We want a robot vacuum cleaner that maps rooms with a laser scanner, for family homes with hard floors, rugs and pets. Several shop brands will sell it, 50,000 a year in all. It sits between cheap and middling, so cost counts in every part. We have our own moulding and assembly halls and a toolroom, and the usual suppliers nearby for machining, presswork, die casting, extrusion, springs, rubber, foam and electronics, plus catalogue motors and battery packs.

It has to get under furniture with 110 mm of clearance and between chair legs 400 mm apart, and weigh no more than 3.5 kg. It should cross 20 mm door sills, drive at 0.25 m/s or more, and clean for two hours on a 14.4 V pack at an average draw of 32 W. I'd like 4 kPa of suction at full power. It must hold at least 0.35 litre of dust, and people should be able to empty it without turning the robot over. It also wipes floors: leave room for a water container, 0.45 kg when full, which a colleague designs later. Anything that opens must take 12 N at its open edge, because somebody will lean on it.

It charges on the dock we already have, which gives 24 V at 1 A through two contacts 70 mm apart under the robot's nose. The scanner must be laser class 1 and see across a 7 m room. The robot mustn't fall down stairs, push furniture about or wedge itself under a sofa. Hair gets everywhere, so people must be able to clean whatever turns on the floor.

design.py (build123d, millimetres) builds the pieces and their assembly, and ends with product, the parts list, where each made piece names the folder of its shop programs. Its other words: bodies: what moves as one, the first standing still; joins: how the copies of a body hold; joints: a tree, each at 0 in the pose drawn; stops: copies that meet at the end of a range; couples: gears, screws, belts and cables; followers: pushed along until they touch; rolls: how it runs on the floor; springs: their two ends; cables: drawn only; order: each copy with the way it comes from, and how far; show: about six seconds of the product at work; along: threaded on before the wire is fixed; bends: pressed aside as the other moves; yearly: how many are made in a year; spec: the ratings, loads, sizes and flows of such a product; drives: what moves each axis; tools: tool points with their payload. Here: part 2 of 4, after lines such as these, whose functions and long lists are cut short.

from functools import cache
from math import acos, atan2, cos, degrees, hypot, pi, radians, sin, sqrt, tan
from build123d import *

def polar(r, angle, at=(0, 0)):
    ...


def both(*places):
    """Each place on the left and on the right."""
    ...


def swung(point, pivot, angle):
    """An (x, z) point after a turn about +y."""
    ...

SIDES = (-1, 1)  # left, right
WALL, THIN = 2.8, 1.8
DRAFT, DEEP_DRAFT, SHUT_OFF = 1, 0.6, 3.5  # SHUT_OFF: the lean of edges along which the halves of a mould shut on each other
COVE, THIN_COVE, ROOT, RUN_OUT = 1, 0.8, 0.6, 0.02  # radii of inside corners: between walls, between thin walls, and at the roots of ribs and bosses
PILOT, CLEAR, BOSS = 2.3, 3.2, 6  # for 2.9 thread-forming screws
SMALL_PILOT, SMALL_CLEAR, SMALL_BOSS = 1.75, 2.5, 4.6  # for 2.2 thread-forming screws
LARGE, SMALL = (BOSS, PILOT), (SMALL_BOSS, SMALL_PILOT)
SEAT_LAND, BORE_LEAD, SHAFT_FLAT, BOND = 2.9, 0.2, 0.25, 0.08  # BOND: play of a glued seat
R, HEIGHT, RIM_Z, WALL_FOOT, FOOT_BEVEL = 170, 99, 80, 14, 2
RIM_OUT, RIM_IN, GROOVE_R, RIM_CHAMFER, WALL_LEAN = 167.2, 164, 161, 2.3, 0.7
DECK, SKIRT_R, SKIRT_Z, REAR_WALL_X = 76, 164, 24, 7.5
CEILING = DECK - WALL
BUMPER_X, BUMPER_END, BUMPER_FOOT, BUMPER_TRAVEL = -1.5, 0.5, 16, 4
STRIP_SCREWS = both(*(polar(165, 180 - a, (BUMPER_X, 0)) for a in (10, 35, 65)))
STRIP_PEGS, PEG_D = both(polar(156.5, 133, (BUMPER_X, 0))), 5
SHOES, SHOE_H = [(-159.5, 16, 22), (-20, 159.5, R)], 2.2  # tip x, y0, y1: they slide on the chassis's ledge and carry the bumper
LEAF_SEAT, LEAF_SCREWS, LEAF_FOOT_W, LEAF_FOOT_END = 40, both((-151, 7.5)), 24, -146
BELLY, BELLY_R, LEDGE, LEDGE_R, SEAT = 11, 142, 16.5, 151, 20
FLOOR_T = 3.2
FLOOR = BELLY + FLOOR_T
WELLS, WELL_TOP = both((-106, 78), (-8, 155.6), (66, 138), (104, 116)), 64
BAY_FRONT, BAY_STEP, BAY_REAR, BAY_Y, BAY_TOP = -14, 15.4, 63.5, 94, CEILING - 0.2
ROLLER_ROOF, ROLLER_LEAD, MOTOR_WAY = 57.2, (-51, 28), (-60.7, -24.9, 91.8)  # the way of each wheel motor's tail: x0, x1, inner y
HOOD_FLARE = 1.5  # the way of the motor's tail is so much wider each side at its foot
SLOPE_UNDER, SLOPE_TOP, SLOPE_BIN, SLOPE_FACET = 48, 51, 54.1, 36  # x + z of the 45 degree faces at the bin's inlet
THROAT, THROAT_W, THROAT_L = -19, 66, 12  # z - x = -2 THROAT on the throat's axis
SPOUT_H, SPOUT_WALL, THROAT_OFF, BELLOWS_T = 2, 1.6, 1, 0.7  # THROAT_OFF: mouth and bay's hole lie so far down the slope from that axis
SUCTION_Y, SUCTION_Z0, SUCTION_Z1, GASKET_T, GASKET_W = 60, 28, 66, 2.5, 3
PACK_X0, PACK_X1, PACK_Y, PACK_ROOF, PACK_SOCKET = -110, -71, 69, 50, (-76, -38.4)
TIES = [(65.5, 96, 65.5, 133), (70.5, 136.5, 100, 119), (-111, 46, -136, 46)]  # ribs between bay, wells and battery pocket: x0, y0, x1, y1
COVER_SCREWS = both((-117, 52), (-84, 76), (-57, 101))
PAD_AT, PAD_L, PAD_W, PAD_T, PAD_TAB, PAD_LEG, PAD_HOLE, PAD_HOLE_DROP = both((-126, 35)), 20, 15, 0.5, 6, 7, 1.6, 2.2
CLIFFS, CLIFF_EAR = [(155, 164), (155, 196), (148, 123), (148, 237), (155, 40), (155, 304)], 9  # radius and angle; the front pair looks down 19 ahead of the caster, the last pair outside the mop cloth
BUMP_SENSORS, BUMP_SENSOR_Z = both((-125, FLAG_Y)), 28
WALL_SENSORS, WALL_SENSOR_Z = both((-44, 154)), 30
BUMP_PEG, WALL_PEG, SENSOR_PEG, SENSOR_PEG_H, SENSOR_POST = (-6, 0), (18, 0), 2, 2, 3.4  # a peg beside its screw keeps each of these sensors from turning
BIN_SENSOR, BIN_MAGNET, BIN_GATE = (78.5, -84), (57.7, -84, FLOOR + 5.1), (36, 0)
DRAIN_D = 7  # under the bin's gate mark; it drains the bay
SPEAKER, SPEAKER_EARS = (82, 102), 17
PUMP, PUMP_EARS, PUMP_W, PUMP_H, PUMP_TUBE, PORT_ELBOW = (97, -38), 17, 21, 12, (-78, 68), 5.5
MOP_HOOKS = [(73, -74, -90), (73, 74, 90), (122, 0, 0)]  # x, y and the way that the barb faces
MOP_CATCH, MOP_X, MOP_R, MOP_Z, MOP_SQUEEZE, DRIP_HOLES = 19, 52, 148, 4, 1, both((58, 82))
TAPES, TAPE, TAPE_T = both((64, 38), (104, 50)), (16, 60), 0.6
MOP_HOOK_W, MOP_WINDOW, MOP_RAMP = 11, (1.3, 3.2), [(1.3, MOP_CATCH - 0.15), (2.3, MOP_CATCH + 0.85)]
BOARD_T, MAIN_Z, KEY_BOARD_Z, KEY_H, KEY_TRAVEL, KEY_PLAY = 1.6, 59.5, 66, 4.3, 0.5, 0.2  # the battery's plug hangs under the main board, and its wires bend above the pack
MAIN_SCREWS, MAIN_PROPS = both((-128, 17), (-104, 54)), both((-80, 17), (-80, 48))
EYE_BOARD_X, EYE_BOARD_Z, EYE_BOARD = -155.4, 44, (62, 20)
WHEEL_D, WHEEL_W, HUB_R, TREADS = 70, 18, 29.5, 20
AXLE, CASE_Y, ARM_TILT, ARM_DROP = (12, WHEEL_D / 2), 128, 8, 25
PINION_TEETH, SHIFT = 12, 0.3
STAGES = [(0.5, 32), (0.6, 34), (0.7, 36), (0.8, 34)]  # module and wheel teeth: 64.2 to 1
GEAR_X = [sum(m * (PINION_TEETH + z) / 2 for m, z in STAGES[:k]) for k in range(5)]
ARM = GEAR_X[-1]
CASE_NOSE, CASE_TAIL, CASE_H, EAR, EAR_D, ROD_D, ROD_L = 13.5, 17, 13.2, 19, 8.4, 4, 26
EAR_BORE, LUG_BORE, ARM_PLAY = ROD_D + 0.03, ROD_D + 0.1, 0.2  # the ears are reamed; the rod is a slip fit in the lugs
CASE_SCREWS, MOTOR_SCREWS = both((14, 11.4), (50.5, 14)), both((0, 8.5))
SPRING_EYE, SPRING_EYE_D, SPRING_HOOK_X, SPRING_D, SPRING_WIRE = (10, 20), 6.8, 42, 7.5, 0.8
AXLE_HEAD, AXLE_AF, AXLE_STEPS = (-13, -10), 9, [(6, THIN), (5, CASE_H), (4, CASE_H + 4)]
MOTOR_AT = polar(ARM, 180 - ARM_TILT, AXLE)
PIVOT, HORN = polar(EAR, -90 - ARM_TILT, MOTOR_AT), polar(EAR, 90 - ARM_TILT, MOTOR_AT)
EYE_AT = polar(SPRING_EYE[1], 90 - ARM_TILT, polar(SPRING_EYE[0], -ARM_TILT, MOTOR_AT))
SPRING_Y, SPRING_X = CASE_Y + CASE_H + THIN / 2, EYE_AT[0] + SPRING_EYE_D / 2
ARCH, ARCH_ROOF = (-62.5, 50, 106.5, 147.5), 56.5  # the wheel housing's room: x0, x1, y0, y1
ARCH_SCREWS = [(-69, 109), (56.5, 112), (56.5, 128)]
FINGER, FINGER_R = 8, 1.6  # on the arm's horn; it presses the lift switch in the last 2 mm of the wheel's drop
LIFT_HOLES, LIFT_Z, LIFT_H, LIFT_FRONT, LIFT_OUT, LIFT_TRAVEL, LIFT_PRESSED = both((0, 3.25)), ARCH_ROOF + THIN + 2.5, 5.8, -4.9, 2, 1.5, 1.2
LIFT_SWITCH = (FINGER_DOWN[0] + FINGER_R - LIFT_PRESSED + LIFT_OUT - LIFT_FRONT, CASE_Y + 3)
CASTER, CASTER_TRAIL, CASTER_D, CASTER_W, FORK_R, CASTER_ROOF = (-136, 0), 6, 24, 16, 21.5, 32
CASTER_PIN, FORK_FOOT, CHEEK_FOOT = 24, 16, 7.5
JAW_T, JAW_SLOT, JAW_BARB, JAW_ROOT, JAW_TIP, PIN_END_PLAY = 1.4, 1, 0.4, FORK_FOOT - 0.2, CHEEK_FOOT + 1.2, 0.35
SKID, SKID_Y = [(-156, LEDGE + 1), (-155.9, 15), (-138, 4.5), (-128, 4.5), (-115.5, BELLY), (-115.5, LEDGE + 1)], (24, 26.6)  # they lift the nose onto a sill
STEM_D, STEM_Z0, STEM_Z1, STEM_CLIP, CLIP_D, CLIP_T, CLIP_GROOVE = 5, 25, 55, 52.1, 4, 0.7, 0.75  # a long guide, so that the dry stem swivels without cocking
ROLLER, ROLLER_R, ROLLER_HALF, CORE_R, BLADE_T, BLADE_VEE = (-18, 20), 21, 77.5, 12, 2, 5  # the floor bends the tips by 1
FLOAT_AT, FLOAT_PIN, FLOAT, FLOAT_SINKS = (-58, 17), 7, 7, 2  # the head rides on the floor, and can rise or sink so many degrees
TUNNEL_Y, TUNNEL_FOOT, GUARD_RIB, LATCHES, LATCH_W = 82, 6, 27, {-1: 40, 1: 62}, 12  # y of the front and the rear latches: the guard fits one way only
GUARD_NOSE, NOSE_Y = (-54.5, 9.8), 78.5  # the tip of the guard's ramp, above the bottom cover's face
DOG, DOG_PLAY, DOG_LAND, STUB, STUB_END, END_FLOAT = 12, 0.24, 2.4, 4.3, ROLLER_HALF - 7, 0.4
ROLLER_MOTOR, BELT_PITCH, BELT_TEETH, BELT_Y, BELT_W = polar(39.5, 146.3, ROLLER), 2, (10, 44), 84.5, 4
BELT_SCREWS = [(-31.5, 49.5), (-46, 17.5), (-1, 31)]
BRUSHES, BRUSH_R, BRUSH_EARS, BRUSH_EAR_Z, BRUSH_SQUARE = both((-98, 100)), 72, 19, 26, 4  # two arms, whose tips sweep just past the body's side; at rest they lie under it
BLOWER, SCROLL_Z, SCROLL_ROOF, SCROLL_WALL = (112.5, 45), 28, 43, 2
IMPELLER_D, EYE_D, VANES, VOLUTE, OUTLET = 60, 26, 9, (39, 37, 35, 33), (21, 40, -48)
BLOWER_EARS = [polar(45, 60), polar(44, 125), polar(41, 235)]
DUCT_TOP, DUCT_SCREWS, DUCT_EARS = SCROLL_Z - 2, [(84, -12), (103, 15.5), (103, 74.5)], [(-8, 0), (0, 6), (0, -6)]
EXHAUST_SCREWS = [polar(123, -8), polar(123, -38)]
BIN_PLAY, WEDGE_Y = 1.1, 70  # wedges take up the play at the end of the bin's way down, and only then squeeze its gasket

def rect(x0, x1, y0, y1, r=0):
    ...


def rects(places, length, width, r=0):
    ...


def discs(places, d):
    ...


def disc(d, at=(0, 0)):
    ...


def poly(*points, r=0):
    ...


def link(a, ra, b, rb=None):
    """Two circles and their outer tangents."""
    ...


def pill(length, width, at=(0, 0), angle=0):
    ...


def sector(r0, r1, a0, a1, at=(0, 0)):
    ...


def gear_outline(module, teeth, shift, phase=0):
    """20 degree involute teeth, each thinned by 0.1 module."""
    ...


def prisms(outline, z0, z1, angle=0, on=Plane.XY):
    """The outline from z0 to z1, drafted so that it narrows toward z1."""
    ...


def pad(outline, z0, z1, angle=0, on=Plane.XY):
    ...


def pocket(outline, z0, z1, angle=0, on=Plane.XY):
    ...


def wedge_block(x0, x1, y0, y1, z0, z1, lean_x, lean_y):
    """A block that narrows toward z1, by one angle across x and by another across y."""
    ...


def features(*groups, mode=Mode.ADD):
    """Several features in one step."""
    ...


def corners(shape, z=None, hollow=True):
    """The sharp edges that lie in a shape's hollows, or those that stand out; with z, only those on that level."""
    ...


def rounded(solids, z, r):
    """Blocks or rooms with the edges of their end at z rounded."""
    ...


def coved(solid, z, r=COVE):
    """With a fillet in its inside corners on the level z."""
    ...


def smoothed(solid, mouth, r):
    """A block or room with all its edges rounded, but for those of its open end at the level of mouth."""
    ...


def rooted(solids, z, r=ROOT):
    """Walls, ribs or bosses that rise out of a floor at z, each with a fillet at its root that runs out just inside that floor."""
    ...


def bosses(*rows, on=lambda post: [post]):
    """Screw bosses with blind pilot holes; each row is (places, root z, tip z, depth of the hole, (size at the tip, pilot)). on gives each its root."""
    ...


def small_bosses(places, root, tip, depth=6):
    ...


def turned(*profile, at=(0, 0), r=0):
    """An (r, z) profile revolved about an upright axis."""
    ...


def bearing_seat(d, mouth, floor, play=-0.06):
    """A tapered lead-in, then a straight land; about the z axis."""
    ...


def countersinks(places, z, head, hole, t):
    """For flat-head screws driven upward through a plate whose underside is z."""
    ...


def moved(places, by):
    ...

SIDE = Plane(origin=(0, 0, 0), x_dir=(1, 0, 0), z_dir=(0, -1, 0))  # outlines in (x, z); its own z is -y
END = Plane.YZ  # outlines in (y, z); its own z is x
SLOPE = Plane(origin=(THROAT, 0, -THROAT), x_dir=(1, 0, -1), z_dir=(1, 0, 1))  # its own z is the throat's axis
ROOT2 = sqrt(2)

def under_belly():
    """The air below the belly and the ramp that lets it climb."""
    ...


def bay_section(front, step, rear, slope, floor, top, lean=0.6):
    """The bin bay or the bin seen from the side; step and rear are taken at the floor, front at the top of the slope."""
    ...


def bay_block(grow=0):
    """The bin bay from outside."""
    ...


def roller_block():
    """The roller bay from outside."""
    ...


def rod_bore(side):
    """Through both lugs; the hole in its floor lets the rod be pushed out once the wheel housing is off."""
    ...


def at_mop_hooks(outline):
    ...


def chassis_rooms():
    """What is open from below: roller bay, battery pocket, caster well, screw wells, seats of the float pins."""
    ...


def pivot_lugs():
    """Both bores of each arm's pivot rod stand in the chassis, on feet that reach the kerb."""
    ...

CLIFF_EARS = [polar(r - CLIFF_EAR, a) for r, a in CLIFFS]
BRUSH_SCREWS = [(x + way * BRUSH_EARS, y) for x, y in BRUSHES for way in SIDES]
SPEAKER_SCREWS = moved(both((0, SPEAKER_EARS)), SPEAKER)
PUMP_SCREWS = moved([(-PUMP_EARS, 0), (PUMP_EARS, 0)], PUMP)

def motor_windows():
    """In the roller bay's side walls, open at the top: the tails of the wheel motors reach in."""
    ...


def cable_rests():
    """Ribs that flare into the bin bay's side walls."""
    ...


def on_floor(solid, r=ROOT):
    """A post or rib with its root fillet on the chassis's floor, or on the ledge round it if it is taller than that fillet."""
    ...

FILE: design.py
def make_chassis():
    x0, x1, y0, y1 = ARCH
    ledge, pack_top, well_top = LEDGE + FLOOR_T, PACK_ROOF + 2.5, CASTER_ROOF + 2
    arches = lambda grow: Sketch([rect(x0 - grow, x1 + grow, side * (y0 - grow), side * (y1 + grow), 4 + grow).face() for side in SIDES])
    cored = lambda places, tip, least: [([at], BELLY, tip, tip - FLOOR if hypot(*at) < BELLY_R else least, LARGE) for at in places]
    floor = turned((0, BELLY), (BELLY_R, BELLY), (LEDGE_R, LEDGE), (SKIRT_R, LEDGE), (SKIRT_R, ledge), (LEDGE_R - 0.6, ledge), (BELLY_R - 0.6, FLOOR), (0, FLOOR))
    with BuildPart() as chassis:
        rim, edge, lean = [(SKIRT_R, ledge), (SKIRT_R - 0.1, SKIRT_Z), (SKIRT_R - THIN, SKIRT_Z)], R - WALL - 0.3, 0.55
        tail = coved(turned((SKIRT_R - THIN, LEDGE), (edge, LEDGE), (edge, ledge), *rim), ledge)
        flank = coved(turned((LEDGE_R, LEDGE), (edge, LEDGE), (edge, ledge), (SKIRT_R + 0.6, ledge), (SKIRT_R + 0.6 - lean, CEILING - 2), (SKIRT_R - 2.8 + lean, CEILING - 2), (SKIRT_R - 2.8, ledge), (LEDGE_R, ledge)), ledge)
        add(coved(floor + turned((SKIRT_R - 2, ledge), *rim), ledge))
        add(tail & prisms(sector(LEDGE_R, R, -86, 86), LEDGE, SKIRT_Z)[0])
        add([flank & prisms(sector(LEDGE_R + 4, R, side * 52, side * 85.5), LEDGE, CEILING, DEEP_DRAFT)[0] for side in SIDES])  # back the shell's flanks
        # bin bay and roller bay, battery pocket, caster well and screw wells
        pack = rounded(prisms(rect(PACK_X0 - 2.7, PACK_X1 + 6, -PACK_Y - 2.5, PACK_Y + 2.5, 3.6), BELLY, pack_top, DEEP_DRAFT), pack_top, 2)
        caster = rounded(prisms(disc(2 * FORK_R + 6.2, CASTER), BELLY, well_top, DEEP_DRAFT), well_top, 1.5)
        bays = roller_block()[0] + pack + bay_block()
        features(rooted([bays.fillet(COVE, corners(bays).filter_by(lambda edge: abs(edge.center().Y) < BAY_Y))], FLOOR, COVE), rooted(caster, FLOOR, COVE), *(on_floor(well, COVE) for well in prisms(discs(WELLS, 10.6), BELLY, WELL_TOP, DEEP_DRAFT)),
                 prisms(rects(both((FLOAT_AT[0], BAY_Y + 2.8)), FLOAT_PIN + 4.4, 5.2, 1), BELLY, FLOAT_AT[1] + FLOAT_PIN / 2 + 2.1, DRAFT),
                 prisms(rects(both((MOTOR_WAY[0] - HOOD_FLARE - THIN / 2, BAY_Y + 6), (MOTOR_WAY[1] + HOOD_FLARE + THIN / 2, BAY_Y + 6)), THIN, 9.4), BELLY, SKIRT_Z - 0.1, DEEP_DRAFT),  # under the motors' hoods
                 prisms(rect(PACK_X0 - 6, PACK_X0, -10, 10), BELLY, well_top, DEEP_DRAFT),
                 prisms(rects(both((WELLS[0][0], PACK_Y + 3)), 5, 4), BELLY, pack_top, DEEP_DRAFT), rooted(prisms(arches(2), BELLY, SEAT, DRAFT), FLOOR, COVE))  # kerbs under the wheel housings
        bay = prisms(bay_section(BAY_FRONT, BAY_STEP, BAY_REAR, SLOPE_TOP, FLOOR, DECK, 0.7), -100, 100, on=SIDE)[0] & prisms(rect(-100, 100, -BAY_Y, BAY_Y), FLOOR, DECK, -DEEP_DRAFT)[0]
        features([smoothed(bay, DECK, COVE)], prisms(arches(0), SEAT + 2, BELLY - 1, DRAFT), prisms(arches(2.1), SEAT, SEAT + 3), motor_windows(),
                 prisms(rect(BAY_REAR - 2, BAY_REAR + 5, -SUCTION_Y, SUCTION_Y), SUCTION_Z0, DECK, -DEEP_DRAFT),
                 prisms(link(PUMP_TUBE, 2.1, (PUMP_TUBE[0], DECK), 2.3), BAY_REAR - 1, BAY_REAR + 4, on=END), mode=Mode.SUBTRACT)
        # posts, ribs and bosses
        ear_x, ear_y = moved(BLOWER_EARS, BLOWER)[0]  # the blower's outer boss is tied to the rim
        ties = [link(a, 0.9, b).face() for side in SIDES for a, b in (((x0, side * y0), (x1, side * y1)) for x0, y0, x1, y1 in TIES)]
        wedge = poly((BAY_STEP - 1, FLOOR - 1), (BIN_STEP, FLOOR - 1), (BIN_STEP - 0.1, FLOOR + 5), (BAY_STEP - 1, FLOOR + 13))
        ribs = (prisms(Sketch(ties), BELLY, SKIRT_Z + 4, DEEP_DRAFT) + prisms(rects(both((EYE_BOARD_X - BOARD_T / 2, EYE_BOARD[0] / 2)), 4.2, 3.4, 1), EYE_BOARD_Z + 10, BELLY, -DEEP_DRAFT)
                + prisms(rects(moved(both((3, 19)), PUMP), 10, 1.6, 0.5), BELLY, SEAT + 2, DRAFT) + prisms(at_mop_hooks(rects([(0, 0)], 7, 15, 1)), BELLY, MOP_CATCH, DRAFT)
                + prisms(discs(COVER_SCREWS, BOSS), SEAT + 1, BELLY, -DEEP_DRAFT))
        features(pivot_lugs(), cable_rests(), [prisms(wedge, -R, R, on=SIDE)[0] & rib for rib in prisms(rects(both((BAY_STEP, WEDGE_Y)), 6, 2), FLOOR - 1, SKIRT_Z + 4, DEEP_DRAFT)],
                 *map(on_floor, ribs), prisms(discs(MAIN_PROPS, 2.4), MAIN_Z, PACK_ROOF, -DRAFT), rooted(prisms(disc(STEM_D + 4, CASTER), CASTER_ROOF, STEM_CLIP - 0.1, DRAFT), well_top, COVE),
                 prisms(rects(moved(both((0, 9)), PUMP), PUMP_W - 3, 1.4), BELLY, SEAT - 4), prisms(link((ear_x, ear_y), 1, polar(SKIRT_R - 1.4, degrees(atan2(ear_y, ear_x)))), BELLY, SKIRT_Z - 0.5, DEEP_DRAFT),
                 [wedge_block(BLOWER[0] + OUTLET[0] - 3.1, BLOWER[0] + OUTLET[1] + 3.1, -0.4, 1.1, SCROLL_Z, BELLY, -SHUT_OFF, -DEEP_DRAFT)])  # closes the exhaust duct's mouth under the scroll
        bosses((both(*ARCH_SCREWS) + EXHAUST_SCREWS + DUCT_SCREWS, BELLY, SEAT + 2, 8.8, LARGE), *cored(BRUSH_SCREWS, BRUSH_EAR_Z, 8.2), *cored(moved(BLOWER_EARS, BLOWER), SCROLL_Z, 9.6),
               (CLIFF_EARS + [BIN_SENSOR] + SPEAKER_SCREWS + PUMP_SCREWS, BELLY, SEAT, 6, SMALL), (BUMP_SENSORS, BELLY, BUMP_SENSOR_Z, 11, SMALL), (WALL_SENSORS, BELLY, WALL_SENSOR_Z, 10, SMALL), on=on_floor)
        for places, z in ((moved(BUMP_SENSORS, BUMP_PEG), BUMP_SENSOR_Z), (moved(WALL_SENSORS, WALL_PEG), WALL_SENSOR_Z)):
            features(*map(on_floor, prisms(discs(places, SENSOR_POST), z, BELLY, -DEEP_DRAFT)), prisms(discs(places, SENSOR_PEG), z, z + SENSOR_PEG_H, DRAFT))
        bosses((MAIN_SCREWS[:2], CASTER_ROOF, MAIN_Z, 22.5, LARGE), (LEAF_SCREWS, CASTER_ROOF, LEAF_SEAT, 6.8, SMALL), on=lambda post: rooted([post], well_top))
        bosses((MAIN_SCREWS[2:], PACK_ROOF, MAIN_Z, 8.1, LARGE), on=lambda post: rooted([post], pack_top))
        add([under_belly(), *chassis_rooms()], mode=Mode.SUBTRACT)
        pad(disc(STEM_D + 4, CASTER), CASTER_ROOF, CASTER_ROOF - 0.9)  # the fork's thrust face
        skid = prisms(poly(*SKID), -R, R, on=SIDE)[0] & Pos(0, 0, 1) * under_belly()
        add([skid & prisms(rect(-R, 0, side * SKID_Y[0], side * SKID_Y[1]), LEDGE + 1, 0, DEEP_DRAFT)[0] for side in SIDES])
        # bores, slots and openings
        tabs = [(x + way * (PAD_L - PAD_T) / 2, y) for x, y in PAD_AT for way in SIDES]
        cliffs = [(Rot(0, 0, a) * rects([(r, 0)], 7.4, 15.4, 1)).face() for r, a in CLIFFS]
        shoe_ways = [way.face() for side in SIDES for way in (rect(-R, -158, side * (SHOES[0][1] - 0.6), side * (SHOES[0][2] + 0.6)), sector(GROOVE_R, R, side * 95.2, side * 104.2))]
        notches = [link((x - 20, y), 3, (x + BUMPER_TRAVEL - 0.65, y)).face() for x, y in STRIP_SCREWS]  # their ends share a knock with the pegs
        guides = [pill(PEG_D + BUMPER_TRAVEL, PEG_D + 0.3, (x + BUMPER_TRAVEL / 2, y)).face() for x, y in STRIP_PEGS]
        grille = moved([(0, 0), *(polar(6, a) for a in range(0, 360, 60))], SPEAKER)
        floor_holes = (Sketch(guides), discs(BRUSHES, 9), rects(tabs, 1.2, PAD_TAB - 0.06), at_mop_hooks(rects([(0, 0)], 3, 10.4)), discs(grille, 2.5), discs(DRIP_HOLES, 3))
        features(*(prisms(holes, BELLY, SEAT) for holes in floor_holes), prisms(Sketch(notches), LEDGE, SKIRT_Z, -DRAFT),
                 prisms(Sketch(cliffs), BELLY, SKIRT_Z + 5),  # the left one at the tail also parts the rib between two wells
                 prisms(Sketch(shoe_ways), LEDGE + FLOOR_T, SKIRT_Z, -DRAFT), [rod_bore(side) for side in SIDES], prisms(throat_plan(SLOPE_UNDER, 0.6), SKIRT_Z + 8, 60),
                 prisms(disc(STEM_D + 0.15, CASTER), CASTER_ROOF - 1, STEM_CLIP),
                 prisms(rect(EYE_BOARD_X - BOARD_T - 0.1, EYE_BOARD_X + 0.1, -EYE_BOARD[0] / 2 - 0.2, EYE_BOARD[0] / 2 + 0.2), EYE_BOARD_Z, DECK, -DEEP_DRAFT),
                 prisms(discs(WELLS, CLEAR), WELL_TOP - 2, WELL_TOP), prisms(discs(COVER_SCREWS, PILOT), BELLY, SEAT - 0.5),
                 prisms(disc(DRAIN_D, BIN_GATE), BELLY, FLOOR), prisms(disc(7, ROLLER_LEAD), ROLLER_ROOF, ROLLER_ROOF + THIN), prisms(rects([PACK_SOCKET], 7.4, 18, 1), PACK_ROOF, pack_top), mode=Mode.SUBTRACT)
    return chassis.part


COVER_REAR = GUARD_NOSE[0] - 2


def make_bottom_cover():
    """Its edge is a ramp all round; the wings beside the guard catch the roller housing's toes."""
    half = [(COVER_REAR, NOSE_Y + 0.8), (-45.5, NOSE_Y + 0.8), (-45.5, BAY_Y + 13), (-70, BAY_Y + 13), (-84, 86), (-112, 86), (-124, 56), (-124, 46), (-113.5, 43)]
    outline = poly(*half, *[(x, -y) for x, y in half[::-1]], r=2.5)
    with BuildPart() as cover:
        pad(outline, BELLY - 0.6, BELLY)
        pad(outline, BELLY - 0.6, BELLY - 2, 55)
        pad(rects(both((FLOAT_AT[0], BAY_Y + 1.4)), FLOAT_PIN - 0.4, 2.4), BELLY, FLOAT_AT[1] - FLOAT_PIN / 2 - 0.1, DRAFT)  # close the float pins' seats
        add(countersinks(COVER_SCREWS, BELLY - 2, 5.7, CLEAR, 2), mode=Mode.SUBTRACT)
    return cover.part


def make_charge_pad():
    """Its face lies under z = 0; two tabs stand up through the belly."""
    outer, inner = PAD_L / 2, PAD_L / 2 - PAD_T
    with BuildPart() as contact:
        with BuildSketch(SIDE):
            add(rect(-outer, outer, -PAD_T, 2 * PAD_LEG, 2 * PAD_T))
            add(rect(-inner, inner, 0, 2 * PAD_LEG, PAD_T), mode=Mode.SUBTRACT)
            add(rect(-PAD_L, PAD_L, PAD_LEG, 3 * PAD_LEG), mode=Mode.SUBTRACT)
        extrude(amount=PAD_TAB / 2, both=True)
        pad(rects([(0, 0)], 2 * (inner - PAD_T) - 1, PAD_W), -PAD_T, 0)
        pocket(disc(PAD_HOLE, (0, PAD_LEG - PAD_HOLE_DROP)), -PAD_L, PAD_L, on=END)
    return contact.part


def mop_outline(inset):
    return disc(2 * (MOP_R - inset)) & rect(MOP_X + inset, R, -R, R)


def mop_hooks(*profile):
    """The three hooks, or the rooms under their barbs. They narrow, so that the plate can be peeled off from any side."""
    hook = prisms(poly(*profile), -MOP_HOOK_W, MOP_HOOK_W, on=SIDE)[0] & prisms(rects([(0, 0)], 12, MOP_HOOK_W), MOP_Z + WALL, MOP_CATCH + 4, 7)[0]
    return [Pos(x, y) * Rot(0, 0, way) * hook for x, y, way in MOP_HOOKS]


def make_mop_plate():
    top = MOP_Z + WALL
    with BuildPart() as plate:
        pad(mop_outline(0), MOP_Z, top)
        pad(rects([(x, 0) for x in (MOP_X + 4, 90, 116)], 1.6, 150), top, BELLY, DRAFT)
        pad(sector(BELLY_R - 3, BELLY_R - 1.4, -66, 66), top, BELLY, DRAFT)
        pocket(at_mop_hooks(rect(*MOP_WINDOW, -MOP_HOOK_W / 2, MOP_HOOK_W / 2)), MOP_Z, top)  # windows under the barbs
        pocket(discs(DRIP_HOLES, 5), MOP_Z, top)
        pocket(rects(TAPES, TAPE[0] + 1, TAPE[1] + 1), MOP_Z, MOP_Z + 2 * TAPE_T)
        add(mop_hooks((-0.3, top), (MOP_WINDOW[0], top), *MOP_RAMP, (2.3, MOP_CATCH + 1.3), (0.8, MOP_CATCH + 3.5), (0.1, MOP_CATCH + 3.5)))  # they let go on 45 degree ramps
    return plate.part


def make_mop_cloth():
    """The floor squeezes its pile, and it bears about 5 N before the wheel arms leave their stops."""
    with BuildPart() as cloth:
        pad(mop_outline(-1), 0, MOP_Z + MOP_SQUEEZE)
    return cloth.part


def make_tape():
    with BuildPart() as tape:
        pad(rects([(0, 0)], *TAPE), 0, TAPE_T)
    return tape.part


# ---------------------------------------------------------------- wheel drive
# x runs from the motor to the axle and z outward from the gear case's floor; left and right are the same.

AXLE_AT = (ARM, 0)
PINS = [(x, 0) for x in GEAR_X[1:4]]
GEAR_LOW, GEAR_HIGH, PINION_TOP, PINION_BORE, OUTPUT_BORE = 2.5, 12.7, 7.1, 2, 4.97
WHEEL_IN, WHEEL_OUT = -1 - WHEEL_W, -1
WHEEL_MID = (WHEEL_IN + WHEEL_OUT) / 2


def case_outline(inset=0):
    return link((0, 0), CASE_NOSE - inset, AXLE_AT, CASE_TAIL - inset)


def make_gear_case():
    ears = both((0, EAR))
    with BuildPart() as case:
        pad(case_outline(), CASE_H, 0, DEEP_DRAFT)
        pad(rects(both((0, EAR - 4)), 4, 5), CASE_H, 0, DEEP_DRAFT)
        pad(discs(ears, EAR_D), CASE_H, 0, DEEP_DRAFT)
        pad(Sketch([link((0, side * (EAR + 3)), 2.2, (0, side * (EAR + FINGER)), FINGER_R).face() for side in SIDES]), CASE_H, 0, DEEP_DRAFT)
        pocket(case_outline(THIN), CASE_H, THIN, DEEP_DRAFT)
        pad(disc(16.6, AXLE_AT), 0, -4.4, DRAFT)
        pad(disc(27.6, AXLE_AT) - disc(25, AXLE_AT), 0, -3)  # labyrinth ring
        small_bosses(CASE_SCREWS, 1, CASE_H)
        pad(discs(PINS, 4.6), THIN, GEAR_LOW - 0.1)
        pocket(discs(PINS, 2), GEAR_LOW, 0.9)
        add(Pos(*AXLE_AT) * bearing_seat(13, THIN, THIN - 5), mode=Mode.SUBTRACT)
        pocket(disc(10.4, AXLE_AT), -5, 0)
        pocket(disc(6.6), 0, THIN)
        pocket(discs(MOTOR_SCREWS, CLEAR), 0, THIN)
        pocket(discs(ears, EAR_BORE), 0, CASE_H)
    return case.part


def make_gear_cover():
    top = CASE_H + THIN
    with BuildPart() as cover:
        pad(case_outline(), CASE_H, top)
        for x, y in both(SPRING_EYE):
            pad(link((x - 3, y * 0.55), 4.5, (x, y), SPRING_EYE_D / 2), CASE_H, top)
        pad(disc(12.4, AXLE_AT), top, CASE_H + 5.4, DRAFT)
        pad(discs(PINS, 4.6), GEAR_HIGH + 0.1, top + 1)
        pocket(discs(PINS, 2.12), GEAR_HIGH, top)
        add(Pos(*AXLE_AT) * bearing_seat(9, CASE_H, CASE_H + 4), mode=Mode.SUBTRACT)
        pocket(disc(6.6, AXLE_AT), CASE_H, top + 5)
        pocket(discs(CASE_SCREWS, SMALL_CLEAR), CASE_H, top)
        pocket(discs(both(SPRING_EYE), 2.6), CASE_H, top)
    return cover.part


def lead_in(d, z):
    """The countersink under a bore for a motor's shaft."""
    return turned((0, z), (d / 2 + BORE_LEAD, z), (0, z + d / 2 + BORE_LEAD))


def flatted(d, play=0):
    return disc(d + 2 * play) & rect(-d, d / 2 - SHAFT_FLAT + play, -d, d)


def make_pinion():
    with BuildPart() as pinion:
        pad(gear_outline(STAGES[0][0], PINION_TEETH, SHIFT), GEAR_LOW, PINION_TOP)
        pocket(flatted(PINION_BORE, 0.02), GEAR_LOW, PINION_TOP)
        add(lead_in(PINION_BORE, GEAR_LOW), mode=Mode.SUBTRACT)
    return pinion.part


def compound_gear(stage, face, step, end):
    """A wheel from face to step, cored out, and the next stage's pinion from there to end."""
    module, teeth = STAGES[stage]
    way = 1 if end > face else -1
    with BuildPart() as gear:
        pad(gear_outline(module, teeth, -SHIFT, 0.5), face, step)
        pad(gear_outline(STAGES[stage + 1][0], PINION_TEETH, SHIFT), step, end)
        pocket(disc(module * (teeth - 3.1) - 2.6) - disc(5), face, step - 1.6 * way)
        pocket(disc(2.15), face, end)
    return gear.part


def make_first_gear():
    return compound_gear(0, GEAR_LOW, 6.7, GEAR_HIGH)


def make_second_gear():
    return compound_gear(1, GEAR_HIGH, 8.1, GEAR_LOW)


def make_third_gear():
    return compound_gear(2, GEAR_LOW, 7.2, GEAR_HIGH)


def make_output_gear():
    module, teeth = STAGES[3]
    with BuildPart() as gear:
        pad(gear_outline(module, teeth, -SHIFT, 0.5), 7.8, GEAR_HIGH)
        pad(disc(8.4), 7.8, THIN + 0.1, DRAFT)
        pocket(disc(21) - disc(9), GEAR_HIGH, 9.8)
        pocket(disc(OUTPUT_BORE), GEAR_HIGH, 0)
    return gear.part


def hexagon(across_flats):
    return poly(*(polar(across_flats / sqrt(3), a) for a in range(0, 360, 60)))


def axle_profile():
    points, z = [], AXLE_HEAD[1]
    for d, end in AXLE_STEPS:
        points += [(d / 2, z), (d / 2, end - 0.3), (d / 2 - 0.3, end)]
        z = end
    return points + [(0, z)]


def make_axle():
    """Its hexagon head drives the hub; the 5 mm step is knurled for the output gear."""
    with BuildPart() as axle:
        add(turned((0, AXLE_HEAD[1]), *axle_profile()))
        pad(hexagon(AXLE_AF), *AXLE_HEAD)
    return axle.part


def make_wheel_hub():
    web0, web1, ribs = WHEEL_MID, WHEEL_MID + 2, WHEEL_IN + 3
    with BuildSketch() as cells:  # between six ribs
        add(disc(2 * HUB_R - 4) - disc(14))
        with PolarLocations(0, 3):
            Rectangle(2 * HUB_R, 1.4, mode=Mode.SUBTRACT)
        fillet(cells.vertices(), COVE)
    with BuildPart() as hub:
        add(turned((HUB_R - 0.2, WHEEL_IN), (HUB_R, web0), (HUB_R + 1.2, web0), (HUB_R + 1.2, web1), (HUB_R, web1), (HUB_R - 0.2, WHEEL_OUT), (HUB_R - 1.8, WHEEL_OUT), (HUB_R - 2, web1),
                   (11.7, web1), (11.6, WHEEL_OUT), (10.3, WHEEL_OUT), (10.2, web1), (4.6, web1), (4.1, THIN - 5.1), (0, THIN - 5.1), (0, ribs), (HUB_R - 1.8, ribs), (HUB_R - 1.7, WHEEL_IN)))
        fillet(corners(hub.part, web1).filter_by(lambda edge: edge.radius < HUB_R - 1), THIN_COVE)
        add(rounded(prisms(cells.sketch, ribs, web0, DEEP_DRAFT), web0, THIN_COVE), mode=Mode.SUBTRACT)
        pocket(hexagon(AXLE_AF + 0.04), web0, WHEEL_IN, -DEEP_DRAFT)
        pocket(disc(AXLE_STEPS[0][0] - 0.06), WHEEL_IN, 0)
    return hub.part


def make_tyre():
    web0, web1, outer = WHEEL_MID, WHEEL_MID + 2, WHEEL_D / 2
    with BuildPart() as tyre:
        add(turned((HUB_R - 0.2, WHEEL_IN), (outer - 1.2, WHEEL_IN), (outer - 0.2, WHEEL_IN + 1.5), (outer, web0), (outer - 0.2, WHEEL_OUT - 1.5), (outer - 1.2, WHEEL_OUT),
                   (HUB_R - 0.2, WHEEL_OUT), (HUB_R, web1), (HUB_R + 1.2, web1), (HUB_R + 1.2, web0), (HUB_R, web0)))
        for edge, phase in ((WHEEL_IN, 0), (WHEEL_OUT, 0.5)):  # two staggered rows of blocks
            grooves = [(Rot(0, 0, (k + phase) * 360 / TREADS) * rect(outer - 2.4, outer + 2, -1.9, 1.9)).face() for k in range(TREADS)]
            pocket(Sketch(grooves), edge, (edge + 7 * web0) / 8, 2)
    return tyre.part


def arch_body(grow):
    """The inside of the right wheel housing, or its outside: a low box, and a dome over the tyre."""
    x0, x1, y0, y1 = ARCH
    box = prisms(rect(x0 - grow, x1 + grow, y0 - grow, y1 + grow, 4 + grow), SEAT, ARCH_ROOF + grow, DEEP_DRAFT)[0]
    rim, inner, outer = WHEEL_D / 2 + 1.2 + grow, y0 - grow, CASE_Y + 1.2 + grow
    dome = Pos(AXLE[0], 0, AXLE[1]) * Rot(-90, 0, 0) * turned((0, inner), (rim, inner + 1.2), (rim, outer - 1.2), (0, outer))
    if not grow:
        box, dome = smoothed(box, SEAT, COVE), dome.fillet(THIN_COVE, corners(dome, hollow=False))
    return box + (dome & prisms(rect(-R, R, 0, R), ARCH_ROOF - 1, RIM_Z)[0])


def arch_ears():
    return Sketch([link((x, y), 3.6, (x + 7, y + 2) if x < 0 else (x - 7, y)).face() for x, y in ARCH_SCREWS])


def motor_hood(grow):
    """The inside of the hood that shuts the wheel motor off from the boards, or its outside; it reaches to the roller bay."""
    x0, x1, inner = MOTOR_WAY
    if grow:
        return [wedge_block(x0 - HOOD_FLARE - grow, x1 + HOOD_FLARE + grow, BAY_Y + 2.2, ARCH[2] + 4, SKIRT_Z, ARCH_ROOF + grow, SHUT_OFF, DEEP_DRAFT)]
    flare = HOOD_FLARE + (SKIRT_Z - SEAT) * tan(radians(SHUT_OFF))
    return rounded(prisms(rect(x0 - flare, x1 + flare, inner - 4, ARCH[2] + 7), SEAT, ARCH_ROOF, SHUT_OFF), ARCH_ROOF, COVE)

@cache
def make_right_wheel_housing():
    y1, roof = ARCH[3], ARCH_ROOF + THIN
    horn_stop = swung(HORN, PIVOT, ARM_DROP)[0] + EAR_D / 2
    with BuildPart() as housing:
        add([arch_body(THIN), *motor_hood(THIN)])
        pad(rect(MOTOR_WAY[0] + 1.6, MOTOR_WAY[1] - 2.2, MOTOR_WAY[2] + 0.2, BAY_Y + 4), ARCH_ROOF, roof)
        pad(arch_ears(), SEAT + 2, SEAT + 2 + THIN)
        add(arch_body(0), mode=Mode.SUBTRACT)
        pocket(discs(ARCH_SCREWS, CLEAR), SEAT, SEAT + 5)
        # ways for motor, lead, horn and spring; the horn ends its travel at the roof's edge
        add(motor_hood(0), mode=Mode.SUBTRACT)
        pocket(rect(MOTOR_AT[0] - 2, MOTOR_AT[0] + 7, MOTOR_WAY[2], BAY_Y + 3.5), ARCH_ROOF - 1, roof)
        pocket(rect(HORN[0] - EAR_D / 2 - 3, horn_stop, CASE_Y - 1, y1 - 0.7), ARCH_ROOF - 1, roof)
        pocket(rect(horn_stop - 1, SPRING_HOOK_X, SPRING_Y - 4.7, y1 - 0.7), ARCH_ROOF - 1, roof)
        # the pad that carries the robot on the gear case, the spring's hook, the switch's bosses
        stop_z = AXLE[1] + sqrt(CASE_TAIL**2 - 4**2) - 0.04
        pad(rect(AXLE[0] + 4, AXLE[0] + 6.4, CASE_Y + 4, SPRING_Y - 5), stop_z, ARCH_ROOF + 0.5, -DEEP_DRAFT)
        pad(rects([(SPRING_HOOK_X + 1.6, SPRING_Y)], 3.2, 4, 0.8), EYE_AT[1] + 4.5, roof, -DEEP_DRAFT)
        pad(rects([(SPRING_HOOK_X + 5.5, SPRING_Y)], 6, 1.6), roof + 1.6, roof - 0.5, -DRAFT)
        small_bosses(moved(LIFT_HOLES, LIFT_SWITCH), ARCH_ROOF + 1, LIFT_Z, LIFT_Z - ARCH_ROOF)
    return housing.part


def make_left_wheel_housing():
    with BuildPart() as housing:
        add(make_right_wheel_housing())
        mirror(about=Plane.XZ, mode=Mode.REPLACE)
    return housing.part


def make_arm_spring():
    """From the rim of the eye to the post."""
    return tube(SPRING_D, SPRING_D - 2 * SPRING_WIRE, 0, SPRING_LENGTH)


SPRING_LENGTH = round(SPRING_HOOK_X - SPRING_X - 0.1, 1)


def tube(outside, bore, z0, z1):
    with BuildPart() as ring:
        pad(disc(outside) - disc(bore), z0, z1)
    return ring.part


# ---------------------------------------------------------------- caster

CASTER_AXLE = (CASTER_TRAIL, CASTER_D / 2)


def axle_keyhole():
    """The axle snaps in from below, and the wheel pulls out with it for cleaning."""
    x, z = CASTER_AXLE
    return disc(3, CASTER_AXLE) + poly((x - 1, z), (x - 1, CHEEK_FOOT), (x + 2.2, CHEEK_FOOT), (x + 1.53, z - 1.4), (x + 1.5, z))


def jaw_slots():
    """They free a sprung jaw ahead of the axle; its barb lets go on a 45 degree ramp."""
    x, z = CASTER_AXLE
    face, barb, catch = x - 1.6, x - 1.5 + JAW_BARB, z - 1.05
    back = face - JAW_T
    with BuildSketch() as slots:
        add(rect(back - JAW_SLOT, face + JAW_SLOT, CHEEK_FOOT, JAW_ROOT))
        add(poly((back, JAW_ROOT), (back, JAW_TIP), (back + 1, JAW_TIP), (barb, catch - 0.3), (barb, catch), (face, catch + barb - face), (face, JAW_ROOT)), mode=Mode.SUBTRACT)
        fillet(slots.vertices().group_by(Axis.Y)[-1], 0.45)
    return slots.sketch


def axle_stops(top):
    """A rib outside each cheek reaches down over the axle's end; its ramp centres the axle as it goes in."""
    (x, z), end = CASTER_AXLE, CASTER_PIN / 2 + PIN_END_PLAY
    half = [(end - 0.05, z + 1.6), (end, z - 1), (end + 0.8, JAW_TIP)]
    way = prisms(poly(*half, *[(-y, z) for y, z in half[::-1]]), 0, FORK_R, on=END)[0]
    return [rib - way for rib in prisms(rects(both((x + 1.2, end - 0.4)), 1.6, 4), JAW_TIP, top, -DEEP_DRAFT)]


def make_caster_fork():
    """Its skirt ends inside the well, and its cheeks lie behind the chassis's skids."""
    top, foot = CASTER_ROOF - 1, FORK_FOOT
    outline = poly((-FORK_R, top), (-FORK_R, foot + 1.6), (0, CHEEK_FOOT), (12, CHEEK_FOOT), (FORK_R, foot + 3), (FORK_R, top))
    with BuildPart() as fork:
        add(turned((0, top), (15, top), (FORK_R - 0.2, top - 7), (FORK_R, foot), (0, foot)))
        cheeks = prisms(rects(both((0, CASTER_W / 2 + 1.5)), 50, 1.8), CHEEK_FOOT, top, -DEEP_DRAFT)
        room = turned((0, foot), (FORK_R - 1.6, foot), (FORK_R - 1.8, top - 7.6), (14.3, top - 1.6), (0, top - 1.6))
        add([smoothed(part, foot, THIN_COVE) for part in room.cut(*cheeks).solids()], mode=Mode.SUBTRACT)
        inside = turned((0, 0), (FORK_R - 1.3, 0), (FORK_R - 1, top - 7.3), (14.6, top - 1), (0, top - 1)) & prisms(outline, -R, R, on=SIDE)[0]
        add([cheek & inside for cheek in cheeks])
        pad(disc(STEM_D + 4), top - 1, STEM_Z0, DRAFT)
        fillet(corners(fork.part, top - 1.6), THIN_COVE)
        pocket(disc(STEM_D - 0.08), STEM_Z0, top)
        pocket(axle_keyhole() + jaw_slots(), -FORK_R, FORK_R, on=SIDE)
        add([stop & inside for stop in axle_stops(top)])
    return fork.part


def make_caster_wheel():
    half, r = CASTER_W / 2, CASTER_D / 2
    with BuildPart() as wheel:
        with BuildSketch(Plane.XZ):
            with BuildLine():
                ThreePointArc((r - 2.5, -half), (r, 0), (r - 2.5, half))
                Polyline((r - 2.5, half), (r - 4, half), (r - 4.15, 1), (3.3, 1), (3.15, half), (1.6, half), (1.6, -half), (3.15, -half), (3.3, -1), (r - 4.15, -1), (r - 4, -half), (r - 2.5, -half))
            make_face()
        revolve(axis=Axis.Z)
    return wheel.part


def stem_profile():
    r, point = STEM_D / 2, 0.4
    return [(0, STEM_Z0), (r - point, STEM_Z0), (r, STEM_Z0 + point), (r, STEM_Z1 - point), (r - point, STEM_Z1), (0, STEM_Z1)]


def make_caster_stem():
    """Its foot is knurled for the fork."""
    with BuildPart() as stem:
        add(turned(*stem_profile()))
        pocket(disc(2 * STEM_D) - disc(CLIP_D), STEM_CLIP, STEM_CLIP + CLIP_GROOVE)
    return stem.part


# ---------------------------------------------------------------- roller

BEAD_Z, GUARD_Z, DOG_BACK, SOCKET_FLOOR = 17, TUNNEL_FOOT - THIN, ROLLER_HALF + 2, STUB_END - END_FLOAT
GUARD_RAMP = [(24.1, BEAD_Z + 2.65), (24.9, BEAD_Z + 1.85)]
PULLEY_R = [teeth * BELT_PITCH / pi / 2 - 0.25 for teeth in BELT_TEETH]  # 2GT tip radii
FLANK = Plane(origin=(0, 0, 0), x_dir=(1, 0, 0), z_dir=(0, 1, 0))  # its own z is +y and its own y is -z


def flank(*points):
    return [(x, -z) for x, z in points]


def tunnel_section(half):
    """Half of the roller tunnel's section, as (distance from the roller's axis, z), made whole."""
    return poly(*[(ROLLER[0] + u, z) for u, z in half], *[(ROLLER[0] - u, z) for u, z in half[::-1]])


def tunnel_room():
    facet = SLOPE_FACET - ROLLER[0] - THIN * ROOT2
    section = tunnel_section([(22.1, 0), (21.6, facet - 21.6), (facet - 41.8, 41.8)])
    return smoothed(prisms(section, -100, 100, on=SIDE)[0] & prisms(rect(-60, 20, THIN - TUNNEL_Y, TUNNEL_Y - THIN), TUNNEL_FOOT, 50, DEEP_DRAFT)[0], TUNNEL_FOOT, COVE)


def cap_slot(play):
    return link(ROLLER, 5 + play, (ROLLER[0], 0)) & rect(-60, 20, TUNNEL_FOOT - play, 50)


def cheek_drafts():
    """The arms' and the motor plate's inner faces lean outward, but for a land under each motor screw."""
    (a, _), (b, _) = sorted(ROLLER_MOTOR_SCREWS)
    inner, parting = TUNNEL_Y - 2, BEAD_Z + 1
    wedge = lambda side, z: poly((side * inner, parting), (side * (inner + abs(z - parting) / 90), z), (side * (inner - 0.5), z))
    spans = [(-1, 60, -70, 0), (1, 60, -70, a - 1.6), (1, 60, a + 1.6, b - 1.6), (1, 60, b + 1.6, 0), (-1, 8, -70, -40), (1, 8, -70, -40)]
    return [prisms(wedge(side, z), x0, x1, on=END)[0] for side, z, x0, x1 in spans]


def throat_plan(slope, grow):
    """The dirt's passage seen from above, where it crosses the face x + z = slope."""
    return rects([(THROAT + slope / 2 + THROAT_OFF / ROOT2, 0)], (THROAT_L + 2 * grow) / ROOT2, THROAT_W + 2 * grow, (1 + grow) / ROOT2)


def spout(grow):
    """The housing's mouth, or the upright collar round it that keeps the throat open."""
    foot = SLOPE_FACET / ROOT2 - (0.5 if grow else 4)
    return prisms(throat_plan(SLOPE_FACET, grow), 24, 50, DEEP_DRAFT)[0] & prisms(rects([(0, 0)], 40, 100), foot, SLOPE_FACET / ROOT2 + SPOUT_H, on=SLOPE)[0]


def make_roller_housing():
    facet, top = SLOPE_FACET - ROLLER[0], 43.6
    toe = BELLY + (-46.2 - FLOAT_AT[0]) * tan(radians(FLOAT_SINKS))  # it meets the bottom cover when the head hangs free
    arm = link(FLOAT_AT, 5, (-40, 20), 7) + poly((-52, 15), (-49, toe), (-46.2, toe), (-41, 16))
    with BuildPart() as housing:
        for side in SIDES:
            pad(arm, side * (TUNNEL_Y - 2), side * TUNNEL_Y, on=SIDE)
            pad(disc(FLOAT_PIN, FLOAT_AT), side * (BAY_Y + 3.2), side * TUNNEL_Y, -DEEP_DRAFT, SIDE)
        # the drive end: motor plate, bearing boss, bosses for the belt cover
        pad(link(ROLLER_MOTOR, 13.4, ROLLER, 13.4) + link(BELT_SCREWS[0], 3, (-35, 38), 5.5), 2 - TUNNEL_Y, -TUNNEL_Y, on=SIDE)
        add(cheek_drafts(), mode=Mode.SUBTRACT)
        half = [(23.6, TUNNEL_FOOT), (23.8, BEAD_Z), (24.7, BEAD_Z + 1), (24.7, BEAD_Z + 2), (23.6, BEAD_Z + 3.1), (23.4, facet - 23.4), (facet - top, top)]
        pad(tunnel_section(half), -TUNNEL_Y, TUNNEL_Y, on=SIDE)
        # a web between the arms takes the knock of a sill; its two windows pass the guard's front latches only
        pad(rect(FLOAT_AT[0] - 3, ROLLER[0] - 23, 1 - TUNNEL_Y, TUNNEL_Y - 1) - rects(both((ROLLER[0] - 25, LATCHES[-1])), 8, LATCH_W + 2), BEAD_Z + 1, BEAD_Z + 1 + THIN)
        add(spout(SPOUT_WALL))
        pad(disc(16.4, ROLLER), -TUNNEL_Y, -TUNNEL_Y - 4.4, DRAFT, SIDE)
        pad(discs(BELT_SCREWS, SMALL_BOSS), -TUNNEL_Y - 5, -TUNNEL_Y, -DEEP_DRAFT, SIDE)
        fillet(corners(housing.part).filter_by(GeomType.CIRCLE).filter_by(lambda edge: edge.is_closed), ROOT)
        add(tunnel_room(), mode=Mode.SUBTRACT)
        pocket(discs(BELT_SCREWS, SMALL_PILOT), -TUNNEL_Y - 5, -TUNNEL_Y + 0.6, on=SIDE)
        add(SIDE.location * Pos(*ROLLER) * bearing_seat(13, -TUNNEL_Y - 4.4, 0.6 - TUNNEL_Y), mode=Mode.SUBTRACT)
        pocket(disc(10.4, ROLLER), -TUNNEL_Y, -TUNNEL_Y + 3, on=SIDE)
        pocket(disc(10.2, ROLLER_MOTOR), -TUNNEL_Y, -TUNNEL_Y + 2, on=SIDE)
        pocket(discs(ROLLER_MOTOR_SCREWS, 2.7), -TUNNEL_Y, -TUNNEL_Y + 2, on=SIDE)
        pocket(cap_slot(0.1), TUNNEL_Y - 3, TUNNEL_Y, on=SIDE)
        for side in SIDES:
            pocket(disc(3.2, FLOAT_AT), side * (BAY_Y + 4), side * (TUNNEL_Y + 0.5), DEEP_DRAFT, SIDE)
        add(spout(0), mode=Mode.SUBTRACT)
        # two fins that meet the bin bay's slope at the end of the float
        fin_x, turn = 4, radians(FLOAT)
        fin_z = FLOAT_AT[1] + (SLOPE_UNDER - sum(FLOAT_AT) - (fin_x - FLOAT_AT[0]) * (cos(turn) + sin(turn))) / (cos(turn) - sin(turn))
        add([fin - tunnel_room() for fin in prisms(rects(both((fin_x - 3, 60)), 6, 1.3), fin_z, SLOPE_FACET - fin_x - 1, -DEEP_DRAFT)])
    return housing.part


ROLLER_MOTOR_SCREWS = [polar(8, 56.3 + a, ROLLER_MOTOR) for a in (0, 180)]


def make_belt_cover():
    top = TUNNEL_Y + 9.6
    shape = lambda grow: link(*flank(ROLLER_MOTOR), 11.4 + grow, *flank(ROLLER), PULLEY_R[1] + 1.6 + grow)
    with BuildPart() as cover:  # its z is the robot's +y
        pad(shape(1.3), TUNNEL_Y, top, DRAFT)
        for at in flank(*BELT_SCREWS):
            toward = min(flank(ROLLER, (-36, 32)), key=lambda c: hypot(c[0] - at[0], c[1] - at[1]))
            pad(link(at, 2.8, ((at[0] + toward[0]) / 2, (at[1] + toward[1]) / 2)), TUNNEL_Y + 5, TUNNEL_Y + 6.4)
        pocket(shape(0), TUNNEL_Y, top - 1.3, DRAFT)
        fillet(corners(cover.part, top - 1.3), THIN_COVE)
        pocket(discs(flank(*BELT_SCREWS), SMALL_CLEAR), TUNNEL_Y + 5, top)
    return cover.part


def pulley_outline(teeth, r):
    with BuildSketch() as outline:
        Circle(r)
        with PolarLocations(r - 0.2, teeth):
            Circle(0.555, mode=Mode.SUBTRACT)
    return outline.sketch


def make_motor_pulley():
    with BuildPart() as pulley:
        pad(pulley_outline(BELT_TEETH[0], PULLEY_R[0]), BELT_Y - 0.3, BELT_Y + BELT_W + 0.2)
        pad(disc(8.4), BELT_Y + BELT_W + 0.2, BELT_Y + BELT_W + 1.2)
        pocket(disc(2.24), BELT_Y - 1, BELT_Y + 6)
    return pulley.part


def make_roller_pulley():
    """Its stub runs in the bearing and ends in a square, pressed into the drive dog."""
    top, seat = BELT_Y + BELT_W + 0.2, TUNNEL_Y + 4.4
    with BuildPart() as pulley:
        pad(pulley_outline(BELT_TEETH[1], PULLEY_R[1]), BELT_Y - 1.3, top)
        pad(disc(2 * PULLEY_R[1] + 1.8), BELT_Y - 1.3, BELT_Y - 0.3)
        pocket(disc(2 * PULLEY_R[1] - 4.4), BELT_Y - 1.3, seat + 0.6, DRAFT)
        pad(disc(8), seat + 0.6, seat)
        pad(disc(6.06), seat, DOG_BACK)
        pad(rects([(0, 0)], STUB, STUB, 0.6), DOG_BACK, STUB_END, DEEP_DRAFT)
        pocket(disc(2), top, DOG_BACK + 1)
    return pulley.part


def make_drive_dog():
    """A wide square with a short land and a tapered nose, so that the roller tilts off it."""
    land = ROLLER_HALF - DOG_LAND
    with BuildPart() as dog:
        pad(rects([(0, 0)], DOG, DOG, 1), land, DOG_BACK, -DEEP_DRAFT)
        pad(rects([(0, 0)], DOG, DOG, 1), land, STUB_END + 1.5, 14)
        pocket(rects([(0, 0)], STUB - 0.06, STUB - 0.06, 0.6), DOG_BACK, STUB_END, DEEP_DRAFT)
        pocket(discs(both((-3.7, 3.7), (3.7, 3.7)), 2), DOG_BACK, land)
    return dog.part


def chevron(width):
    """A blade's V, seen square to the core's axis: (round the core, along the core)."""
    spine = [(-BLADE_VEE, 1 - ROLLER_HALF), (BLADE_VEE, 0), (-BLADE_VEE, ROLLER_HALF - 1)]
    return poly(*[(u + width / 2, z) for u, z in spine], *[(u - width / 2, z) for u, z in spine[::-1]])


def make_roller_core():
    with BuildPart() as core:
        pad(disc(2 * CORE_R), -ROLLER_HALF, ROLLER_HALF)
        groove = prisms(chevron(BLADE_T + 0.06), 0, ROLLER_R, on=END)[0] - prisms(disc(2 * CORE_R - 2), -R, R)[0]
        add([Rot(0, 0, a) * groove for a in range(0, 360, 90)], mode=Mode.SUBTRACT)
        add(bearing_seat(19, -ROLLER_HALF, 6 - ROLLER_HALF, BOND), mode=Mode.SUBTRACT)
        add(turned((0, 6 - ROLLER_HALF), (9.1, 6 - ROLLER_HALF), (7.8, SOCKET_FLOOR - 1.6), (0, SOCKET_FLOOR - 3)), mode=Mode.SUBTRACT)
        pocket(rects([(0, 0)], DOG + DOG_PLAY, DOG + DOG_PLAY, 1), ROLLER_HALF, SOCKET_FLOOR, DEEP_DRAFT)  # its floor meets the stub, and so keeps the bearing cap in its slot
        pocket(Sketch([(Rot(0, 0, a) * rects([(8.6, 0)], 1.8, 5.6, 0.5)).face() for a in range(0, 360, 90)]), ROLLER_HALF, SOCKET_FLOOR + 1, DEEP_DRAFT)
    return core.part


def make_roller_blade():
    with BuildPart() as blade:
        pad(chevron(BLADE_T), 0, ROLLER_R, on=END)
        add(prisms(disc(2 * ROLLER_R) - disc(2 * CORE_R - 1.96), -R, R), mode=Mode.INTERSECT)
        for side in SIDES:  # notches for the guard's ribs
            pocket(disc(3 * ROLLER_R) - disc(26.6), side * GUARD_RIB - 2, side * GUARD_RIB + 2)
    return blade.part


def make_bearing_cap():
    """Holds the roller's idle end; its z is the robot's +y."""
    with BuildPart() as cap:
        pad(link(*flank(ROLLER), 5, (ROLLER[0], 0)) & rect(-60, 20, -50, -TUNNEL_FOOT), -TUNNEL_Y, 2.4 - TUNNEL_Y)
        pad(disc(15, *flank(ROLLER)), 2.4 - TUNNEL_Y, 3.6 - TUNNEL_Y)
        pad(disc(9.6, *flank(ROLLER)), 3.6 - TUNNEL_Y, -ROLLER_HALF - 0.1)
        pad(disc(6.04, *flank(ROLLER)), -ROLLER_HALF - 0.1, 5.6 - ROLLER_HALF)
        pocket(disc(2.6, *flank(ROLLER)), -TUNNEL_Y, 4 - ROLLER_HALF)
    return cap.part


GUARD_FRONT = (ROLLER[0] - 27.4, GUARD_Z)


def guard_latches(*profile):
    """The four latches, or the rooms under their barbs; the profile is (distance from the roller's axis, z)."""
    across = lambda way: prisms(poly(*[(ROLLER[0] + way * u, z) for u, z in profile]), -R, R, on=SIDE)[0]
    return [across(way) & prisms(rects([at], 60, LATCH_W), TUNNEL_FOOT, 30, SHUT_OFF)[0] for way, y in LATCHES.items() for at in both((ROLLER[0], y))]


def make_roller_guard():
    x, (nose_x, nose_z) = ROLLER[0], GUARD_NOSE
    with BuildPart() as guard:
        pad(rect(x - 27.4, x + 27.4, -TUNNEL_Y, TUNNEL_Y, 3), GUARD_Z, TUNNEL_FOOT)
        pad(poly(GUARD_FRONT, GUARD_NOSE, (nose_x, nose_z + THIN), (GUARD_FRONT[0], TUNNEL_FOOT)), -NOSE_Y, NOSE_Y, on=SIDE)  # the ramp that rides up a sill
        for y0, y1 in ((-ROLLER_HALF, -GUARD_RIB - 1), (1 - GUARD_RIB, GUARD_RIB - 1), (GUARD_RIB + 1, ROLLER_HALF)):
            pocket(rect(x - 16.2, x + 16.2, y0, y1, 1), GUARD_Z, TUNNEL_FOOT)
        pad(poly((x + 18, GUARD_Z), (x + 18, 2), (x + 19, 2), (x + 22, GUARD_Z)), -ROLLER_HALF, ROLLER_HALF, on=SIDE)  # backs the rubber lip
        for _, y in both((0, GUARD_RIB), (0, ROLLER_HALF + 2)):  # runners that lift it over an edge
            pad(poly((x + 9, GUARD_Z), (x + 16.9, 2), (x + 16.9, GUARD_Z)), y - 1, y + 1, on=SIDE)
        for way, y in LATCHES.items():  # four latches that let go on 45 degree ramps, with windows under their barbs
            pocket(rects(both((x + way * 24.1, y)), 2, LATCH_W), GUARD_Z, TUNNEL_FOOT)
        add(guard_latches((25.1, TUNNEL_FOOT), (26.6, TUNNEL_FOOT), (26.2, BEAD_Z + 5.6), (25.2, BEAD_Z + 5.6), (24.1, BEAD_Z + 3.1), *GUARD_RAMP))
    return guard.part


def make_guard_lip():
    with BuildPart() as lip:
        pad(rect(-ROLLER_HALF, ROLLER_HALF, 0, GUARD_Z), 0, 1)
    return lip.part


def throat_outline(grow):
    return rects([(0, 0)], THROAT_L + 2 * grow, THROAT_W + 2 * grow, 1 + grow)


def throat_body(wall):
    """The throat's inside or outside: an upright cuff, then one fold. Rows: height above the housing's facet, shift down the slope, growth."""
    cuff, fold = SPOUT_WALL - 0.15 + 1.4 * wall, 6 + wall
    rows = [(0, THROAT_OFF, cuff), (2.9 - wall, THROAT_OFF - 2.9 + wall, cuff), (4.4 - wall, -2, fold), (7.3 + wall, -2, fold)]
    return Solid.make_loft([Pos(shift, 0, SLOPE_FACET / ROOT2 + rise) * throat_outline(grow).wire() for rise, shift, grow in rows], ruled=True)


def make_throat():
    """A bellows: its land is bonded round the hole under the bay's slope, and suction draws its cuff tight on the housing's spout."""
    seat = SLOPE_UNDER / ROOT2
    with BuildPart() as throat:
        add(throat_body(BELLOWS_T))
        pad(Pos(THROAT_OFF, 0) * throat_outline(2.8), seat - 1, seat)
        add(throat_body(0), mode=Mode.SUBTRACT)
        pocket(Pos(THROAT_OFF, 0) * throat_outline(0.6), seat - 2, seat)
    return throat.part


def make_inlet_gasket():
    """On the bay's slope; the bin squeezes it by 27%."""
    with BuildPart() as gasket:
        pad(throat_outline(4.6) - throat_outline(2), 0, 3)
    return gasket.part


# ---------------------------------------------------------------- side brush

BRUSH_TOP, BRUSH_SEAT, ARM_ANGLES = BELLY - 0.6, 6.6, (90, 270)
BRUSH_Z, BRUSH_SLOPE = 7.6, 8  # the arms slope down to the floor
BRUSH_ARM = Pos(0, 0, BRUSH_Z) * Rot(0, BRUSH_SLOPE, 0)


def make_bristle_tuft(bent=True):
    """Made straight; the floor bends its tip up by 3."""
    slope, half = radians(BRUSH_SLOPE), 0.6
    knee = (BRUSH_Z - half / cos(slope)) / sin(slope)
    rise = (BRUSH_R - knee) * tan(slope) * bent
    with BuildPart() as tuft:
        pad(poly((18, -half), (knee, -half), (BRUSH_R, rise - half), (BRUSH_R, rise + half), (knee, half), (18, half)), -5, 5, on=SIDE)
        add(prisms(poly((18, -1), (24, -1), (BRUSH_R, -3.5), (BRUSH_R, 3.5), (24, 1), (18, 1)), -5, 5), mode=Mode.INTERSECT)
    return tuft.part


def make_side_brush():
    with BuildPart() as brush:
        add(turned((0, BRUSH_SEAT - 1.4), (3.2, BRUSH_SEAT - 1.4), (3.3, 3.4), (5, 3.4), (9, 5.4), (9, 7.2), (5, BRUSH_TOP), (0, BRUSH_TOP)))
        add([Rot(0, 0, a) * BRUSH_ARM * prisms(poly((7, -2.8), (24, -2), (24, 2), (7, 2.8)), -1.4, 1.4)[0] for a in ARM_ANGLES])
        add([Rot(0, 0, a) * BRUSH_ARM * make_bristle_tuft() for a in ARM_ANGLES], mode=Mode.SUBTRACT)
        pocket(rects([(0, 0)], BRUSH_SQUARE + 0.05, BRUSH_SQUARE + 0.05), BRUSH_SEAT, BRUSH_TOP)
        pocket(disc(SMALL_CLEAR), 0, BRUSH_SEAT)
    return brush.part


# ---------------------------------------------------------------- blower and ducts

SCROLL_FLOOR = SCROLL_Z + SCROLL_WALL
FAN_SCREWS = [polar(18, a) for a in (30, 150, 270)]
SCROLL_GATE = (OUTLET[1] + SCROLL_WALL, -6)
VANE_Z = (SCROLL_FLOOR + 2.2, SCROLL_ROOF - 2.6)
OUTLET_END = Plane((0, OUTLET[2], SCROLL_FLOOR), z_dir=(0, *polar(1, 180 - SHUT_OFF)))


def volute(grow, past=0):
    """Four arcs that close in on the impeller, and the straight outlet."""
    inner, outer, end = OUTLET
    with BuildSketch() as outline:
        with BuildLine():
            run = Line((outer + grow, end - past), (outer + grow, 0))
            for radius, arc in zip(VOLUTE, (90, 90, 90, 90 - degrees(acos((inner + 1 - grow) / (VOLUTE[3] + grow))))):
                run = JernArc(run @ 1, run % 1, radius + grow, arc)
            Polyline(run @ 1, ((run @ 1).X, end - past), (outer + grow, end - past))
        make_face()
    return outline.sketch


def blower_ears(z):
    for x, y in BLOWER_EARS:
        pad(link((x, y), 3.8, (x * 0.8, y * 0.8)), z, z + SCROLL_WALL)


def make_scroll_plate():
    with BuildPart() as plate:
        pad(volute(SCROLL_WALL), SCROLL_Z, SCROLL_FLOOR)
        blower_ears(SCROLL_Z)
        pad(disc(EYE_D + 2.4), SCROLL_FLOOR, SCROLL_FLOOR + 0.5)
        pocket(disc(EYE_D), SCROLL_Z, SCROLL_FLOOR + 1)
        pocket(discs(BLOWER_EARS, CLEAR), SCROLL_Z, SCROLL_FLOOR)
    return plate.part


def scroll_room():
    return rounded(prisms(volute(0, 8), SCROLL_FLOOR, SCROLL_ROOF, DEEP_DRAFT), SCROLL_ROOF, COVE)[0]
